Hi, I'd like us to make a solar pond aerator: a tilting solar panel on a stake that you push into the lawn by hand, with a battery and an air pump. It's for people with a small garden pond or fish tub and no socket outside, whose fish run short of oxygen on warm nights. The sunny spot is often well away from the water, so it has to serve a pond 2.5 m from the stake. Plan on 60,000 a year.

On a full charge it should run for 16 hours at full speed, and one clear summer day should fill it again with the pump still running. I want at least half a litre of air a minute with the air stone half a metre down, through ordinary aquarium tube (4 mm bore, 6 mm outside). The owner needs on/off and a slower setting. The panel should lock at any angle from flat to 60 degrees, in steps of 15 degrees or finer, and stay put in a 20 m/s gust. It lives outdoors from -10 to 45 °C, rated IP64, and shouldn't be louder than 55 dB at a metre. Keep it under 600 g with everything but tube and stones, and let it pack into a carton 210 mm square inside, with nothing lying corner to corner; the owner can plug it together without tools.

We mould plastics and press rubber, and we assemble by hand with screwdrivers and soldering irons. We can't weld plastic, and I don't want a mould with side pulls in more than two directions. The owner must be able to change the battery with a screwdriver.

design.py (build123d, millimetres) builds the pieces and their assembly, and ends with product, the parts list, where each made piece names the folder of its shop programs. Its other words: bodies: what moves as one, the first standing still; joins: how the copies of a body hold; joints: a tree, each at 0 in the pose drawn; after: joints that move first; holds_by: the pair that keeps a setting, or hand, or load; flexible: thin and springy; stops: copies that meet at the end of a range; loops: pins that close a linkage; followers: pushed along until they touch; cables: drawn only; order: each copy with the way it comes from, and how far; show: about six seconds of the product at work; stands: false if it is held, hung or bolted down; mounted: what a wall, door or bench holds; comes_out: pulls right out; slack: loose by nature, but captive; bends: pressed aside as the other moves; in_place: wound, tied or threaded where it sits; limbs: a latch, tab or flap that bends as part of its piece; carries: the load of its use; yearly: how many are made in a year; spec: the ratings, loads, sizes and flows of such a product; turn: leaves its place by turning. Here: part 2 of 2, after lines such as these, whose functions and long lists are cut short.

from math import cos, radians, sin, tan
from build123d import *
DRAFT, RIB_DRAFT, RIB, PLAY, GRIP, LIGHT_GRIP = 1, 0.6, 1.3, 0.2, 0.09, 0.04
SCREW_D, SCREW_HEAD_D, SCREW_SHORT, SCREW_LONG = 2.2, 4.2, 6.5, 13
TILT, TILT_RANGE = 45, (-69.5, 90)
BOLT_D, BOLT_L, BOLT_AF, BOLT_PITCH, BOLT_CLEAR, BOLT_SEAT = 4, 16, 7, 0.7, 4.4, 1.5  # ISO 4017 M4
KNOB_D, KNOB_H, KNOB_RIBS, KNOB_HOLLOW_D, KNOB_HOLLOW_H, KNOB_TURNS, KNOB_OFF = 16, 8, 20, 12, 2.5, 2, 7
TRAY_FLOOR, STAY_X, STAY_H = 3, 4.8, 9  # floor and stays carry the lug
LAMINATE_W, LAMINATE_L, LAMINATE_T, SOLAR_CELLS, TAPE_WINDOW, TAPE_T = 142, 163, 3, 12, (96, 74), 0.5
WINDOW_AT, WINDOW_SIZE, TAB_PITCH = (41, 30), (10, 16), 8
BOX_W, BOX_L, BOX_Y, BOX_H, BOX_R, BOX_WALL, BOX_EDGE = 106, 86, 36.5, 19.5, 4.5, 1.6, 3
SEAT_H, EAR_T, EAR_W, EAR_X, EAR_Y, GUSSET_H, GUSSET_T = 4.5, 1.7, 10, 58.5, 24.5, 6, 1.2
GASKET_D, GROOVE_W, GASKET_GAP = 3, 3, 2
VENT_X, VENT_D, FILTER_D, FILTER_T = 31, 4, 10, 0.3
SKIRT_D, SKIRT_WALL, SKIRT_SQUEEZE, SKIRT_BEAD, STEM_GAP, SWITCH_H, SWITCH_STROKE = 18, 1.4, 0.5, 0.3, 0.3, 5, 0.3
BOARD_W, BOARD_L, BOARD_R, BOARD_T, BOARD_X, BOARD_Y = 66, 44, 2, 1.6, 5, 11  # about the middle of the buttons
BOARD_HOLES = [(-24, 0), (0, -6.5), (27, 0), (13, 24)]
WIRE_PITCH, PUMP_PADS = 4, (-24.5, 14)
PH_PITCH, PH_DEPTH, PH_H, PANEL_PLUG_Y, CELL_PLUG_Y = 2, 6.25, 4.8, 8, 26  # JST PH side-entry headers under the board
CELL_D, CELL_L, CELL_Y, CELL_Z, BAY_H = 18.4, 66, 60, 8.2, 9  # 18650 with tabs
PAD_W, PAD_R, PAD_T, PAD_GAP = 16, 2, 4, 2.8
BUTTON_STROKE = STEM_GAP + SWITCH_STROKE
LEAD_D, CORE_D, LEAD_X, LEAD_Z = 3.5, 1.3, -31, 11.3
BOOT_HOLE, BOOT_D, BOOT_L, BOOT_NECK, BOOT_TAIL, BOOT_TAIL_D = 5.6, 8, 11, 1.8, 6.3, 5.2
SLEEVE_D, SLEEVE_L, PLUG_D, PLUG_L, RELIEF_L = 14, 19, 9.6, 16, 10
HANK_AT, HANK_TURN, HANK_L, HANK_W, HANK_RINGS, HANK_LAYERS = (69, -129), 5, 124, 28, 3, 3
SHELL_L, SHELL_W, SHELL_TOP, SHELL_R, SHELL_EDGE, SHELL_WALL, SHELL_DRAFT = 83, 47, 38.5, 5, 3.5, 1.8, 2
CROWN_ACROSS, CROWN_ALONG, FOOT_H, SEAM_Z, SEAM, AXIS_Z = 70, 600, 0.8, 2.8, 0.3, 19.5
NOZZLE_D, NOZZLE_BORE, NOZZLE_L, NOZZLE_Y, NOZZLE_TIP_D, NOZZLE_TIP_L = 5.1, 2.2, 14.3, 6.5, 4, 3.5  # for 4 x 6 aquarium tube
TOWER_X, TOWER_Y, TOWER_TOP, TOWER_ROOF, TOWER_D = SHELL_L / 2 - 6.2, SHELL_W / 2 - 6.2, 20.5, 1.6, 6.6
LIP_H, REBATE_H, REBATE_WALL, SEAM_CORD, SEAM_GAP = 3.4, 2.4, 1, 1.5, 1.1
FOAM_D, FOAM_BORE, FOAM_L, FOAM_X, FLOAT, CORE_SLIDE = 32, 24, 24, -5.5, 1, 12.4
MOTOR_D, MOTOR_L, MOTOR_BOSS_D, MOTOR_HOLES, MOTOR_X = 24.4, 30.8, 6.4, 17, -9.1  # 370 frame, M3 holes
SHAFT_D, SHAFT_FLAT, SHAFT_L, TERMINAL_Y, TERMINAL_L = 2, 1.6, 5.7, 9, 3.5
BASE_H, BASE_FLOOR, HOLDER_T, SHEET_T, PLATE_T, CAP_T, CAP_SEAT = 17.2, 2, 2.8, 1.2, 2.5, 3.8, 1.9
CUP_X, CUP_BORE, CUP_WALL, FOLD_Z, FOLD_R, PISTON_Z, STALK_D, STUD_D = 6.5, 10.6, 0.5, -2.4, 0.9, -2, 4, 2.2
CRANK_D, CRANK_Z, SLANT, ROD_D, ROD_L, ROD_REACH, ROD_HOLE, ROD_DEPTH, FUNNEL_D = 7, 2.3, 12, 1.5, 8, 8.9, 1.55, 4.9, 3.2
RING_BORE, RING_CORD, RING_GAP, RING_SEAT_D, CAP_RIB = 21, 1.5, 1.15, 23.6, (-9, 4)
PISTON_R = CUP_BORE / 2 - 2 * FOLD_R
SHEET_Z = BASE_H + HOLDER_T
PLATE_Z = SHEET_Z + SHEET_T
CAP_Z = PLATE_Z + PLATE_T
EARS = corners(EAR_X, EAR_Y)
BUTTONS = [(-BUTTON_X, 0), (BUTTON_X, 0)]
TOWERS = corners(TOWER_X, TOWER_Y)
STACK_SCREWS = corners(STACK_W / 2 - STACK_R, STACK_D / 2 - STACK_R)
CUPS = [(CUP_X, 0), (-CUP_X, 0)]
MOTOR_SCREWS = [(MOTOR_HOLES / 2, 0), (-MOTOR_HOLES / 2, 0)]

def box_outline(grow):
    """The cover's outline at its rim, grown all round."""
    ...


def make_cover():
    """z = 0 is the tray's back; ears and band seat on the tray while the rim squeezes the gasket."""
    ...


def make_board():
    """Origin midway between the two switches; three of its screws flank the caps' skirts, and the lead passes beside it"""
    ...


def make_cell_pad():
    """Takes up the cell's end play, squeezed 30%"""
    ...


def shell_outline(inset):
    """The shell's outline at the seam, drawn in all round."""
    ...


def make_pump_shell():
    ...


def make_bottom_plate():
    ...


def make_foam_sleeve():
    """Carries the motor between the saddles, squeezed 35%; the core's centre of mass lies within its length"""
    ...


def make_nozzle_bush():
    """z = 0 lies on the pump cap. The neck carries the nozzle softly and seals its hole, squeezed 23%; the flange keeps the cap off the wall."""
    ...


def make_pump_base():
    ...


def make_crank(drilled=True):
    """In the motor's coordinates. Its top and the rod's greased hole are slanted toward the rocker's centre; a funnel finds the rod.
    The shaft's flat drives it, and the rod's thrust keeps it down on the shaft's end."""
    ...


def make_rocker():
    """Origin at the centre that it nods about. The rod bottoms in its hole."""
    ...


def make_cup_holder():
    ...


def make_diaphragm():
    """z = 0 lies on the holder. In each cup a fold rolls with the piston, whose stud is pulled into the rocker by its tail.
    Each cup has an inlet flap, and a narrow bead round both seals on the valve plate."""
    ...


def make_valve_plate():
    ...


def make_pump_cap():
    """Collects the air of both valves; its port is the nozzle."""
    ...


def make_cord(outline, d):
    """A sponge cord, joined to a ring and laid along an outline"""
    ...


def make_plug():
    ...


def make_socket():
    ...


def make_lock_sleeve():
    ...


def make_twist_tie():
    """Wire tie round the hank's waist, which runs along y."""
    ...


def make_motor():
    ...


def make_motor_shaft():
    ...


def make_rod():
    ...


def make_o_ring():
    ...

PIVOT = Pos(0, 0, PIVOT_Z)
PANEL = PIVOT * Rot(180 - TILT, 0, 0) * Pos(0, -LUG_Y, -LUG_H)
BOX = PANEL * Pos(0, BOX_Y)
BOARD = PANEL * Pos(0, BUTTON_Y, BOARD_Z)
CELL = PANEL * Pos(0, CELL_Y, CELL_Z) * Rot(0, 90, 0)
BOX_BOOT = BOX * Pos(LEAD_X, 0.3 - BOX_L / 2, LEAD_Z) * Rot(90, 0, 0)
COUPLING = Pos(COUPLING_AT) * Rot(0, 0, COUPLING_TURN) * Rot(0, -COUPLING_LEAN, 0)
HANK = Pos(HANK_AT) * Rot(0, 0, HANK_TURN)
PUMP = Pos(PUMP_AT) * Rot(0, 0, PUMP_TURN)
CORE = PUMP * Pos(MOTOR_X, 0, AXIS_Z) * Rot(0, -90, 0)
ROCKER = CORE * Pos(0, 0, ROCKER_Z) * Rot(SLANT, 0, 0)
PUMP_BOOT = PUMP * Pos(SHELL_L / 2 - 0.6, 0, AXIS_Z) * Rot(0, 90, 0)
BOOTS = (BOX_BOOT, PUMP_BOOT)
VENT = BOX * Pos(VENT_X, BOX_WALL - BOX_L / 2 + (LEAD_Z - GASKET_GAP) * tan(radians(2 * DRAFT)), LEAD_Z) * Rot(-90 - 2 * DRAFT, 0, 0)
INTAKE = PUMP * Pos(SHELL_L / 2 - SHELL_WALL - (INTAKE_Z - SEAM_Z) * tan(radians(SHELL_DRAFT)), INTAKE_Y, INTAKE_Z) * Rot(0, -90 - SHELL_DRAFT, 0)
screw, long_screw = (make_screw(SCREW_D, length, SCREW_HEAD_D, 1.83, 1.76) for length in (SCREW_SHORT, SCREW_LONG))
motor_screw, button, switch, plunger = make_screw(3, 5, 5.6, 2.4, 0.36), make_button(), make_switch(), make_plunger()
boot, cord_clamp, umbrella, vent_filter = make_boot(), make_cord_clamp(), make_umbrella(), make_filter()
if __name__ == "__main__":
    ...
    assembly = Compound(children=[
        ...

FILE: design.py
        CELL * Pos(0, 0, CELL_L / 2 + PAD_GAP - PAD_T) * make_cell_pad(),  # Cell pad-1
        BOX * Pos(0, 0, GASKET_GAP / 2) * make_cord(box_outline(-BOX_WALL / 2), GASKET_D),  # Gasket-1
        BOX * make_cover(),  # Box cover-1
        *[BOX * Pos(x, y, SEAT_H + EAR_T) * screw for x, y in EARS],  # Cover screw
        BOARD * make_board(),  # Board-1
        *[BOARD * Pos(at) * Rot(180, 0, 0) * screw for at in BOARD_HOLES],  # Board screw
        *[BOARD * Pos(x, y, BOARD_T) * switch for x, y in BUTTONS],  # Switch
        *[BOARD * Pos(x, y, BOARD_T) * plunger for x, y in BUTTONS],  # Switch plunger

        *[BOARD * Pos(x, y, BOARD_T + SWITCH_H) * button for x, y in BUTTONS],  # Button cap
        *[place * boot for place in BOOTS],  # Grommet
        *[place * Pos(0, 0, -BOOT_TAIL) * cord_clamp for place in BOOTS],  # Cord clamp
        *[place * vent_filter for place in (VENT, INTAKE)],  # Vent filter
        COUPLING * make_plug(),  # Plug-1
        COUPLING * make_socket(),  # Socket-1
        COUPLING * make_lock_sleeve(),  # Lock sleeve-1
        HANK * make_twist_tie(),  # Twist tie-1
        PUMP * make_pump_shell(),  # Pump shell-1
        PUMP * make_bottom_plate(),  # Bottom plate-1
        PUMP * Pos(0, 0, SEAM_Z + REBATE_H / 2) * make_cord(shell_outline(REBATE_WALL + SEAM_GAP / 2), SEAM_CORD),  # Seam gasket-1
        *[PUMP * Pos(x, y, TOWER_TOP - TOWER_ROOF) * Rot(180, 0, 0) * screw for x, y in TOWERS],  # Case screw
        PUMP * Pos(FOAM_X, 0, AXIS_Z) * Rot(0, 90, 0) * make_foam_sleeve(),  # Foam sleeve-1
        CORE * make_motor(),  # Motor-1
        CORE * make_motor_shaft(),  # Motor shaft-1
        CORE * make_pump_base(),  # Pump base-1
        *[CORE * Pos(x, y, BASE_FLOOR) * motor_screw for x, y in MOTOR_SCREWS],  # Motor screw
        CORE * make_crank(),  # Crank-1
        ROCKER * make_rocker(),  # Rocker-1
        ROCKER * Pos(0, 0, -ROD_REACH) * make_rod(),  # Rocker rod-1
        CORE * Pos(0, 0, BASE_H) * make_cup_holder(),  # Cup holder-1
        CORE * Pos(0, 0, SHEET_Z) * make_diaphragm(),  # Diaphragm-1
        CORE * Pos(0, 0, PLATE_Z) * make_valve_plate(),  # Valve plate-1
        *[CORE * Pos(x, y, CAP_Z) * umbrella for x, y in CUPS],  # Umbrella valve
        CORE * Pos(0, 0, CAP_Z + RING_GAP / 2) * make_o_ring(),  # Cap ring-1
        CORE * Pos(0, 0, CAP_Z) * make_pump_cap(),  # Pump cap-1
        CORE * Pos(0, NOZZLE_Y, CAP_Z + CAP_T) * make_nozzle_bush(),  # Nozzle bush-1
        *[CORE * Pos(x, y, CAP_Z + CAP_SEAT) * long_screw for x, y in STACK_SCREWS],  # Stack screw
    ])


def at(place, x=0, y=0, z=0):
    """A point of a placed piece, in the product's frame."""
    return [round(v, 3) for v in (place * Pos(x, y, z)).position]


def way(place, x=0, y=0, z=1):
    return [round(v, 5) for v in (place * Pos(x, y, z)).position - place.position]


def copies(name, count):
    return [f"{name}-{k + 1}" for k in range(count)]


def cable(d, finish, *stations):
    """A smooth run through (body, point) or (body, point, direction)."""
    points = [Vector(station[1]) for station in stations]
    return {"d": d, "finish": finish, "through": [
        [body, list(point), given[0] if given else list((points[min(k + 1, len(points) - 1)] - points[max(k - 1, 0)]).normalized())]
        for k, (body, point, *given) in enumerate(stations)]}


def hank():
    """The long lead's spare length: loops in layers, pinched at the waist by the tie."""
    points = []
    for k in range(HANK_RINGS * HANK_LAYERS):
        layer, ring = divmod(k, HANK_RINGS)
        out = LEAD_D * (ring if layer % 2 == 0 else HANK_RINGS - 1 - ring)
        waist, bulge = LEAD_D / 2 + out, HANK_W / 2 + out - 1.5 * layer + 1.5 * sin(2.4 * k)
        end, z = HANK_L / 2 + out - 2 * layer + 1.5 * cos(1.7 * k), (HANK_LAYERS - layer) * LEAD_D - 1.05
        for side in (1, -1):
            points += [at(HANK, side * x, side * y, z) for x, y in ((waist, 0), (bulge, bulge - end), (0, -end), (-bulge, bulge - end))]
    return points + [at(HANK, LEAD_D / 2 + out, 0, z)]


def core_wire(finish, y):
    """A core of the short lead, along the underside of the board, into its hole."""
    return cable(CORE_D, finish, ("panel", at(BOARD, *SHEATH_AT)), ("panel", at(BOARD, PUMP_PADS[0] - 1, y - 1, -3)),
                 ("panel", at(BOARD, PUMP_PADS[0], y, BOARD_T), way(BOARD)))


def plugged_wire(finish, side, y, *run):
    """A wire with slack enough to lay the cover aside, which ends in the header at the board's left (-1) or right (1) edge."""
    edge = BOARD_X + side * BOARD_W / 2
    return cable(CORE_D, finish, *[("panel", at(PANEL, *point)) for point in run], ("panel", at(BOARD, edge + 5 * side, y, -PH_H / 2), way(BOARD, -side, 0, 0)),
                 ("panel", at(BOARD, edge - side * PH_DEPTH, y, -PH_H / 2), way(BOARD, -side, 0, 0)))


def panel_wire(finish, pole):
    x, y = WINDOW_AT[0], WINDOW_AT[1] - pole * TAB_PITCH / 2
    return plugged_wire(finish, 1, PANEL_PLUG_Y + pole * PH_PITCH / 2, (x, y, 0.3 - TRAY_FLOOR - TAPE_T), (x - 1, y, 2), (x - 14, y - 4, 2), (x - 26, 12 - pole, 2),
                        (x - 10, 4 - pole, 2), (x + 4, 8, 5 - pole), (x + 6, 18, 8 - pole))


def cell_wire(finish, x, pin):
    """From the cell's sleeve, over the bay's wall, in a loop under the board."""
    side, z = CELL_Y - CELL_D / 2, 1 + 1.4 * pin
    return plugged_wire(finish, -1, CELL_PLUG_Y + (pin - 1.5) * PH_PITCH, (x, side + 0.5, BAY_H + 1.5), (x, side - 2, BAY_H + 1), (x, side - 5, 5), (-10, 30, z),
                        (-30, 28, z), (-44, 31, z + 2), (-43, 38 + 2 * pin, 9))


def made(folder, material="ABS", finish="black plastic", **more):
    return {"folder": folder, "material": material, "finish": finish, **more}


LEAD_END, SHEATH_END = SLEEVE_L / 2 + PLUG_L + RELIEF_L, -BOOT_TAIL - 1.5
SHEATH_AT = (LEAD_X, PUMP_PADS[1] - 8, -2)
SHORT_LEAD = [(-28, 2, 252), (-27, 1, 240), (-23, -4, 226), (-17, -13, 212), (-8, -23, 196), (5, -33, 180), (20, -45, 165), (30, -52, 151)]
LEAD_TO_HANK = [(51, -70, 45), (57, -73, 29), (64, -85, 19), (66, -108, 17), (66, -130, 13)]
LEAD_TO_PUMP = [(101, -158, 2), (103, -180, 2), (86, -203, 2), (64, -211, 2), (48, -201, 2), (47, -181, 2), (42, -162, 5), (25, -151, 12), (3, -147, 18)]
POLES, KEYS = ((1, "red plastic"), (-1, "black plastic")), ("mode", "power")

SWITCH, MOTOR = "tactile switch 6 x 6 x 5, SMD, 2.5 N", "DC motor, 370 frame, 3.7 V 0.37 W, 3000 rpm, with suppression varistor"
CONNECTOR = {"bought": "waterproof DC connector pair 5.5 x 2.1, M12 lock sleeve and O-ring, moulded on its leads", "material": "PVC", "finish": "black plastic"}
TAPPING = {"bought": f"TAPPING {SCREW_D}x{SCREW_SHORT}", "finish": "stainless steel"}

product = {
    "name": "Solar pond aerator with battery and ground stake",
    "yearly": 60000,
    "pieces": {  # the ABS that stands in the sun is a UV-stabilised black grade; the tape's foam is acrylic, the pad's EVA, the sleeve's EPDM
        "Spike": made("spike", "PP-GF30"),
        "Pole": made("pole"),
        "Pole head": made("pole_head", "PP-GF30"),
        "Knob": made("knob"),
        "Panel tray": made("panel_tray"),
        "Box cover": made("box_cover"),
        "Button cap": made("button_cap", "silicone", "#d5d8dc plastic"),
        "Board": made("board", "FR4", "green"),
        "Cell pad": made("cell_pad", "foam", "black foam"),
        "Bonding tape": made("bonding_tape", "foam", "black foam"),
        "Pump shell": made("pump_shell"),
        "Bottom plate": made("bottom_plate"),
        "Foam sleeve": made("foam_sleeve", "foam", "black foam"),
        "Pump base": made("pump_base"),
        "Crank": made("crank", "acetal (POM)", "white plastic"),
        "Rocker": made("rocker", "acetal (POM)", "white plastic"),
        "Cup holder": made("cup_holder"),
        "Diaphragm": made("diaphragm", "silicone", "black rubber"),
        "Valve plate": made("valve_plate"),
        "Umbrella valve": made("umbrella_valve", "silicone", "red rubber"),
        "Pump cap": made("pump_cap"),
        "Nozzle bush": made("nozzle_bush", "silicone", "black rubber"),
        "Gasket": {"bought": f"closed-cell silicone sponge cord {GASKET_D} mm, joined to a ring", "material": "foam", "finish": "white foam"},
        "Seam gasket": {"bought": f"closed-cell silicone sponge cord {SEAM_CORD} mm, joined to a ring", "material": "foam", "finish": "black foam"},
        "Vent filter": {"bought": f"self-adhesive vent filter {FILTER_D} mm, water-repellent polyester felt", "material": "felt", "finish": "black felt"},
        "Edge sealant": {"bought": "neutral-cure silicone sealant, 2.2 ml", "material": "silicone", "finish": "black rubber"},
        "Pivot bolt": {"bought": f"ISO4017 M{BOLT_D}x{BOLT_L} with nylon locking patch", "finish": "stainless steel"},
        "Pivot nut": {"bought": f"ISO4032 M{BOLT_D}", "finish": "stainless steel"},
        "Cover screw": TAPPING,
        "Board screw": TAPPING,
        "Case screw": TAPPING,
        "Stack screw": {"bought": f"TAPPING {SCREW_D}x{SCREW_LONG}"},
        "Motor screw": {"bought": "ISO7045 M3x5 with nylon locking patch"},
        "Rocker rod": {"bought": f"half-length grooved pin ISO 8745 {ROD_D} x {ROD_L}", "material": "stainless steel 303", "finish": "stainless steel"},
        "Cap ring": {"bought": f"ORING {RING_BORE}x{RING_CORD}"},
        "Solar laminate": {"bought": "solar panel laminate 6 V 3.25 W, 12 monocrystalline cells under 2 mm tempered glass, with leads and 2-way JST PH plug", "material": "glass", "finish": "#16244d plastic", "grams": 140},
        "Cell": {"bought": "18650 Li-ion cell 3.7 V 2600 mAh, sleeved, with welded tabs, 10k NTC thermistor, leads and 4-way JST PH plug", "finish": "#3c6fc4 plastic", "grams": 47},
        "Switch": {"bought": SWITCH, "finish": "black plastic", "grams": 0.3},
        "Switch plunger": {"bought": SWITCH, "finish": "black plastic", "grams": 0.05},
        "Grommet": {"bought": "strain-relief grommet for 3.5 mm cable", "material": "rubber EPDM", "finish": "black rubber"},
        "Cord clamp": {"bought": "crimp ring cord clamp for 3.5 mm cable", "material": "aluminium 1050-H14", "finish": "aluminium"},
        "Plug": CONNECTOR,
        "Socket": CONNECTOR,
        "Lock sleeve": CONNECTOR,
        "Twist tie": {"bought": "plastic-coated wire twist tie", "material": "PVC", "finish": "black plastic", "flexible": True},
        "Motor": {"bought": MOTOR, "finish": "zinc steel", "grams": 48,
                  "threads": [{"male": False, "d": 3, "pitch": 0.5, "from": [x, y, 0], "to": [x, y, -3.5]} for x, y in MOTOR_SCREWS]},
        "Motor shaft": {"bought": MOTOR, "finish": "steel", "grams": 0.3},
    },
    "bodies": {
        "stake": ["Spike-1", "Pole-1", "Pole head-1", "Pivot nut-1"],
        "knob": ["Knob-1", "Pivot bolt-1"],
        "panel": ["Panel tray-1", "Bonding tape-1", "Solar laminate-1", "Edge sealant-1", "Cell-1", "Cell pad-1", "Gasket-1", "Box cover-1", "Board-1",
                  "Grommet-1", "Cord clamp-1", "Vent filter-1", *copies("Cover screw", 4), *copies("Board screw", 4), *copies("Switch", 2)],
        # Only a cap's dome moves; the skirt stays squeezed between cover and board
        "mode button": ["Button cap-1"],
        "power button": ["Button cap-2"],
        "mode switch": ["Switch plunger-1"],
        "power switch": ["Switch plunger-2"],
        "coupling": ["Plug-1", "Socket-1", "Lock sleeve-1"],
        "crank": ["Motor shaft-1", "Crank-1"],
        "rocker": ["Rocker-1", "Rocker rod-1"],
    },
    "joins": [
        ["Spike-1", "Pole-1", "press"], ["Pole head-1", "Pole-1", "press"],
        ["Pivot nut-1", "Pole head-1", "press"],  # a light push fit; the hexagon stops it turning and the bolt draws it on its seat
        ["Knob-1", "Pivot bolt-1", "overmould"],
        ["Bonding tape-1", "Panel tray-1", "glue"], ["Solar laminate-1", "Bonding tape-1", "glue"], ["Cell pad-1", "Cell-1", "glue"],
        ["Edge sealant-1", "Panel tray-1", "glue"], ["Vent filter-1", "Box cover-1", "glue"], ["Vent filter-2", "Pump shell-1", "glue"],
        *[[switch, "Board-1", "solder"] for switch in copies("Switch", 2)],
        ["Grommet-1", "Box cover-1", "snap"], ["Grommet-2", "Pump shell-1", "snap"],
        *[[f"Cord clamp-{k}", f"Grommet-{k}", "crimp"] for k in (1, 2)],
        ["Crank-1", "Motor shaft-1", "press"], ["Rocker rod-1", "Rocker-1", "press"],
        ["Foam sleeve-1", "Motor-1", "press"],  # stretched over the can
        *[[valve, "Valve plate-1", "snap"] for valve in copies("Umbrella valve", 2)],
    ],
    "joints": [
        {"name": "knob", "type": "screw", "on": "stake", "moves": "knob", "at": at(PIVOT), "axis": [-1, 0, 0], "pitch": BOLT_PITCH,
         "range": [0, 360 * KNOB_OFF], "comes_out": True},
        {"name": "tilt", "type": "turn-slide", "on": "stake", "moves": "panel", "at": at(PIVOT), "axis": [-1, 0, 0],
         "range": {"slide": [0, KNOB_TURNS * BOLT_PITCH], "turn": [angle - TILT for angle in TILT_RANGE]},
         "after": {"knob": 360 * KNOB_TURNS, "tilt.slide": KNOB_TURNS * BOLT_PITCH}, "holds_by": ["Panel tray-1", "Pole head-1"]},
        *[{"name": f"{key} {part}", "type": "slide", "on": "panel", "moves": f"{key} {part}", "at": at(BOARD, x, y, BOARD_T + SWITCH_H), "axis": way(BOARD, z=-1),
           "range": [0, stroke]} for key, (x, y) in zip(KEYS, BUTTONS) for part, stroke in (("button", BUTTON_STROKE), ("switch", SWITCH_STROKE))],
        {"name": "dangle", "type": "ball", "on": "stake", "moves": "coupling", "at": at(COUPLING, z=LEAD_END), "axis": way(COUPLING), "slack": True},
        {"name": "motor", "type": "hinge", "on": "stake", "moves": "crank", "at": at(CORE), "axis": way(CORE)},
        {"name": "nod", "type": "hinge", "on": "crank", "moves": "rocker", "at": at(ROCKER, z=ROD_DEPTH / 2 - ROD_REACH), "axis": way(ROCKER)},
    ],
    "followers": [{"joint": f"{key} switch", "between": [f"Switch plunger-{k}", f"Button cap-{k}"], "toward": -1} for k, key in enumerate(KEYS, 1)],
    "limbs": [{"name": "cups", "of": "Diaphragm-1", "box": [[-CUP_X - PISTON_R, -PISTON_R, -SHEET_Z], [CUP_X + PISTON_R, PISTON_R, PISTON_Z + PLAY]],
               "at": at(ROCKER), "axis": way(CORE, 0, 1, 0), "range": [-SLANT - 0.5, SLANT + 0.5]}],
    "loops": [{"type": "ball", "between": ["cups", "rocker"], "at": at(ROCKER, CUP_X)}],
    "stops": [{"joint": "tilt.turn", "at": TILT_RANGE[0] - TILT, "between": ["Box cover-1", "Pole-1"]},
              {"joint": "tilt.turn", "at": TILT_RANGE[1] - TILT, "between": ["Panel tray-1", "Pole head-1"]}],
    "bends": [["Diaphragm-1", "Rocker-1"]],
    "cables": [
        cable(LEAD_D, "black rubber", ("panel", at(BOARD, *SHEATH_AT)), ("panel", at(BOARD, LEAD_X, -6, -0.5)),
              ("panel", at(BOX_BOOT, z=-BOOT_TAIL), way(BOX_BOOT)), ("panel", at(BOX_BOOT, z=BOOT_L), way(BOX_BOOT)),
              *[("stake", point) for point in SHORT_LEAD], ("coupling", at(COUPLING, z=LEAD_END), way(COUPLING, z=-1)), ("coupling", at(COUPLING), way(COUPLING, z=-1))),
        cable(LEAD_D, "black rubber", ("coupling", at(COUPLING, z=-SLEEVE_L / 3), way(COUPLING, z=-1)), ("coupling", at(COUPLING, z=-LEAD_END), way(COUPLING, z=-1)),
              *[("stake", point) for point in LEAD_TO_HANK + hank()[1:] + LEAD_TO_PUMP],
              ("stake", at(PUMP_BOOT, z=BOOT_L), way(PUMP_BOOT, z=-1)), ("stake", at(PUMP_BOOT, z=SHEATH_END), way(PUMP_BOOT, z=-1))),
        *[cable(CORE_D, finish, ("stake", at(PUMP_BOOT, 0, 0.7 * pole, SHEATH_END), way(PUMP_BOOT, z=-1)),
                ("stake", at(CORE, 0, pole * TERMINAL_Y, -MOTOR_L - TERMINAL_L), way(CORE))) for pole, finish in POLES],
        *[core_wire(finish, PUMP_PADS[1] - pole * WIRE_PITCH / 2) for pole, finish in POLES],
        *[panel_wire(finish, pole) for pole, finish in POLES],
        *[cell_wire(finish, pole * (1 - CELL_L / 2), pin) for pin, (pole, finish) in enumerate(POLES)],
        *[cell_wire("white plastic", 2 * pin, pin) for pin in (2, 3)],
    ],
    "order": [  # each lead is threaded through its grommet and soldered at once, and panel and cell are plugged in just before the cover goes on; these steps are left out
        {"put": ["Spike-1"]},
        {"put": ["Pole-1"], "from": [0, 0, 1], "travel": 25},
        {"group": "cover", "steps": [
            {"put": ["Box cover-1"]},
            {"put": ["Vent filter-1"], "from": way(VENT), "travel": 8},
            {"put": ["Grommet-1"], "from": way(BOX_BOOT), "travel": 10},
            {"put": ["Cord clamp-1"], "from": way(BOX_BOOT, z=-1), "travel": 8},
            {"put": copies("Button cap", 2), "from": way(PANEL, z=-1), "travel": 25},
            {"group": "board", "steps": [
                {"put": ["Board-1"]},
                *[{"put": [f"Switch-{k}", f"Switch plunger-{k}"], "from": way(PANEL), "travel": 8} for k in (1, 2)]]},
            {"put": ["@board"], "from": way(PANEL, z=-1), "travel": 25},
            {"put": copies("Board screw", 4), "from": way(PANEL, z=-1), "travel": 20}]},
        {"group": "panel", "steps": [
            {"put": ["Panel tray-1"]},
            {"put": ["Bonding tape-1"], "from": way(PANEL, z=-1), "travel": 10},
            {"put": ["Solar laminate-1"], "from": way(PANEL, z=-1), "travel": 10},
            {"put": ["Edge sealant-1"], "in_place": "poured"},
            {"group": "cell", "steps": [{"put": ["Cell-1"]}, {"put": ["Cell pad-1"], "from": way(CELL), "travel": 8}]},
            {"put": ["@cell"], "from": way(PANEL), "travel": 25},
            {"put": ["Gasket-1"], "from": way(PANEL), "travel": 25},
            {"put": ["@cover"], "from": way(PANEL), "travel": 30},
            {"put": copies("Cover screw", 4), "from": way(PANEL), "travel": 25}]},
        {"group": "knob", "steps": [{"put": ["Pivot bolt-1"]}, {"put": ["Knob-1"], "from": [-1, 0, 0], "travel": 10}]},
        {"group": "head", "steps": [
            {"put": ["Pole head-1"]},
            {"put": ["Pivot nut-1"], "from": [1, 0, 0], "travel": 10},
            {"put": ["@panel"], "path": [[-3, 0, 0], [0, 0, 80]]},
            {"put": ["@knob"], "from": [-1, 0, 0], "travel": 20}]},
        {"put": ["@head"], "from": [0, 0, 1], "travel": 80},
        {"group": "rocker", "steps": [{"put": ["Rocker-1"]}, {"put": ["Rocker rod-1"], "from": way(ROCKER, z=-1), "travel": 10}]},
        {"group": "cups", "steps": [
            {"put": ["Cup holder-1"]},
            {"put": ["Diaphragm-1"], "from": way(CORE), "travel": 12},
            {"put": ["@rocker"], "from": way(CORE, z=-1), "travel": 10}]},
        {"group": "valves", "steps": [{"put": ["Valve plate-1"]}, {"put": copies("Umbrella valve", 2), "from": way(CORE), "travel": 8}]},
        {"group": "core", "steps": [
            {"put": ["Motor-1", "Motor shaft-1"]},
            {"put": ["Pump base-1"], "from": way(CORE), "travel": 10},
            {"put": copies("Motor screw", 2), "from": way(CORE), "travel": 22},
            {"put": ["Crank-1"], "from": way(CORE), "travel": 18},
            {"put": ["@cups"], "path": [way(ROCKER, z=0.4), way(ROCKER, z=4), way(CORE, z=12)]},
            {"put": ["@valves"], "from": way(CORE), "travel": 8},
            {"group": "cap", "steps": [{"put": ["Pump cap-1"]}, {"put": ["Cap ring-1"], "from": way(CORE, z=-1), "travel": 5}]},
            {"put": ["@cap"], "from": way(CORE), "travel": 6},
            {"put": copies("Stack screw", 4), "from": way(CORE), "travel": 30},
            {"put": ["Nozzle bush-1"], "from": way(CORE), "travel": 18},
            {"put": ["Foam sleeve-1"], "from": way(CORE, z=-1), "travel": 25}]},
        {"group": "pump", "steps": [
            {"put": ["Pump shell-1"]},
            {"put": ["Vent filter-2"], "path": [way(INTAKE, z=4), [0, 0, -35]]},
            {"put": ["@core"], "path": [way(PUMP, CORE_SLIDE, 0, 0), [0, 0, -40]]},
            {"put": ["Grommet-2"], "from": way(PUMP_BOOT), "travel": 10},
            {"put": ["Cord clamp-2"], "path": [way(PUMP_BOOT, z=-4), [0, 0, -25]]},
            {"group": "floor", "steps": [{"put": ["Bottom plate-1"]}, {"put": ["Seam gasket-1"], "from": [0, 0, 1], "travel": 20}]},
            {"put": ["@floor"], "from": [0, 0, -1], "travel": 22},
            {"put": copies("Case screw", 4), "from": [0, 0, -1], "travel": 25}]},
        {"put": ["@pump"], "from": [0, 0, 1], "travel": 30},
        {"put": ["Plug-1", "Socket-1", "Lock sleeve-1"], "from": [0, -1, 0], "travel": 30},
        {"put": ["Twist tie-1"], "in_place": "tied"},
    ],
    "show": [
        {"move": {"knob": 360 * KNOB_TURNS}, "seconds": 0.7},
        {"move": {"tilt.slide": KNOB_TURNS * BOLT_PITCH}, "seconds": 0.2},
        {"move": {"tilt.turn": -45}, "seconds": 0.7},
        {"move": {"tilt.turn": 25}, "seconds": 0.8},
        {"move": {"tilt.turn": 0}, "seconds": 0.4},
        {"move": {"tilt.slide": 0}, "seconds": 0.2},
        {"move": {"knob": 0}, "seconds": 0.7},
        {"move": {"power button": BUTTON_STROKE}, "seconds": 0.2},
        {"move": {"power button": 0}, "seconds": 0.2},
        {"light": True, "seconds": 0.3},
        {"move": {"motor": 720}, "seconds": 1.2, "steady": True},
        {"move": {"mode button": BUTTON_STROKE}, "seconds": 0.15},
        {"move": {"mode button": 0}, "seconds": 0.15},
        {"move": {"motor": 1800}, "seconds": 0.9, "steady": True},
    ],
    "carries": [{"on": ["Panel tray-1"], "newtons": 12, "way": way(PANEL)}],  # a gale on the panel's face
    # 6 V is the laminate's; the pump takes its 0.37 W from the 3.7 V cell. The mass includes the leads.
    "spec": {"volts": 6, "watts": 0.37, "ip": 64, "run_hours": 26, "grams": 538, "use": "outdoor", "celsius": [-10, 45], "rpm": 3000,
             "flows": [{"of": "air", "bar": 0.2, "in": at(INTAKE, z=-SHELL_WALL / 2), "out": at(CORE, 0, NOZZLE_Y, CAP_Z + CAP_T + NOZZLE_L - 1), "bore": 1}]},
    "stands": False,
    "mounted": ["Spike-1"],
}
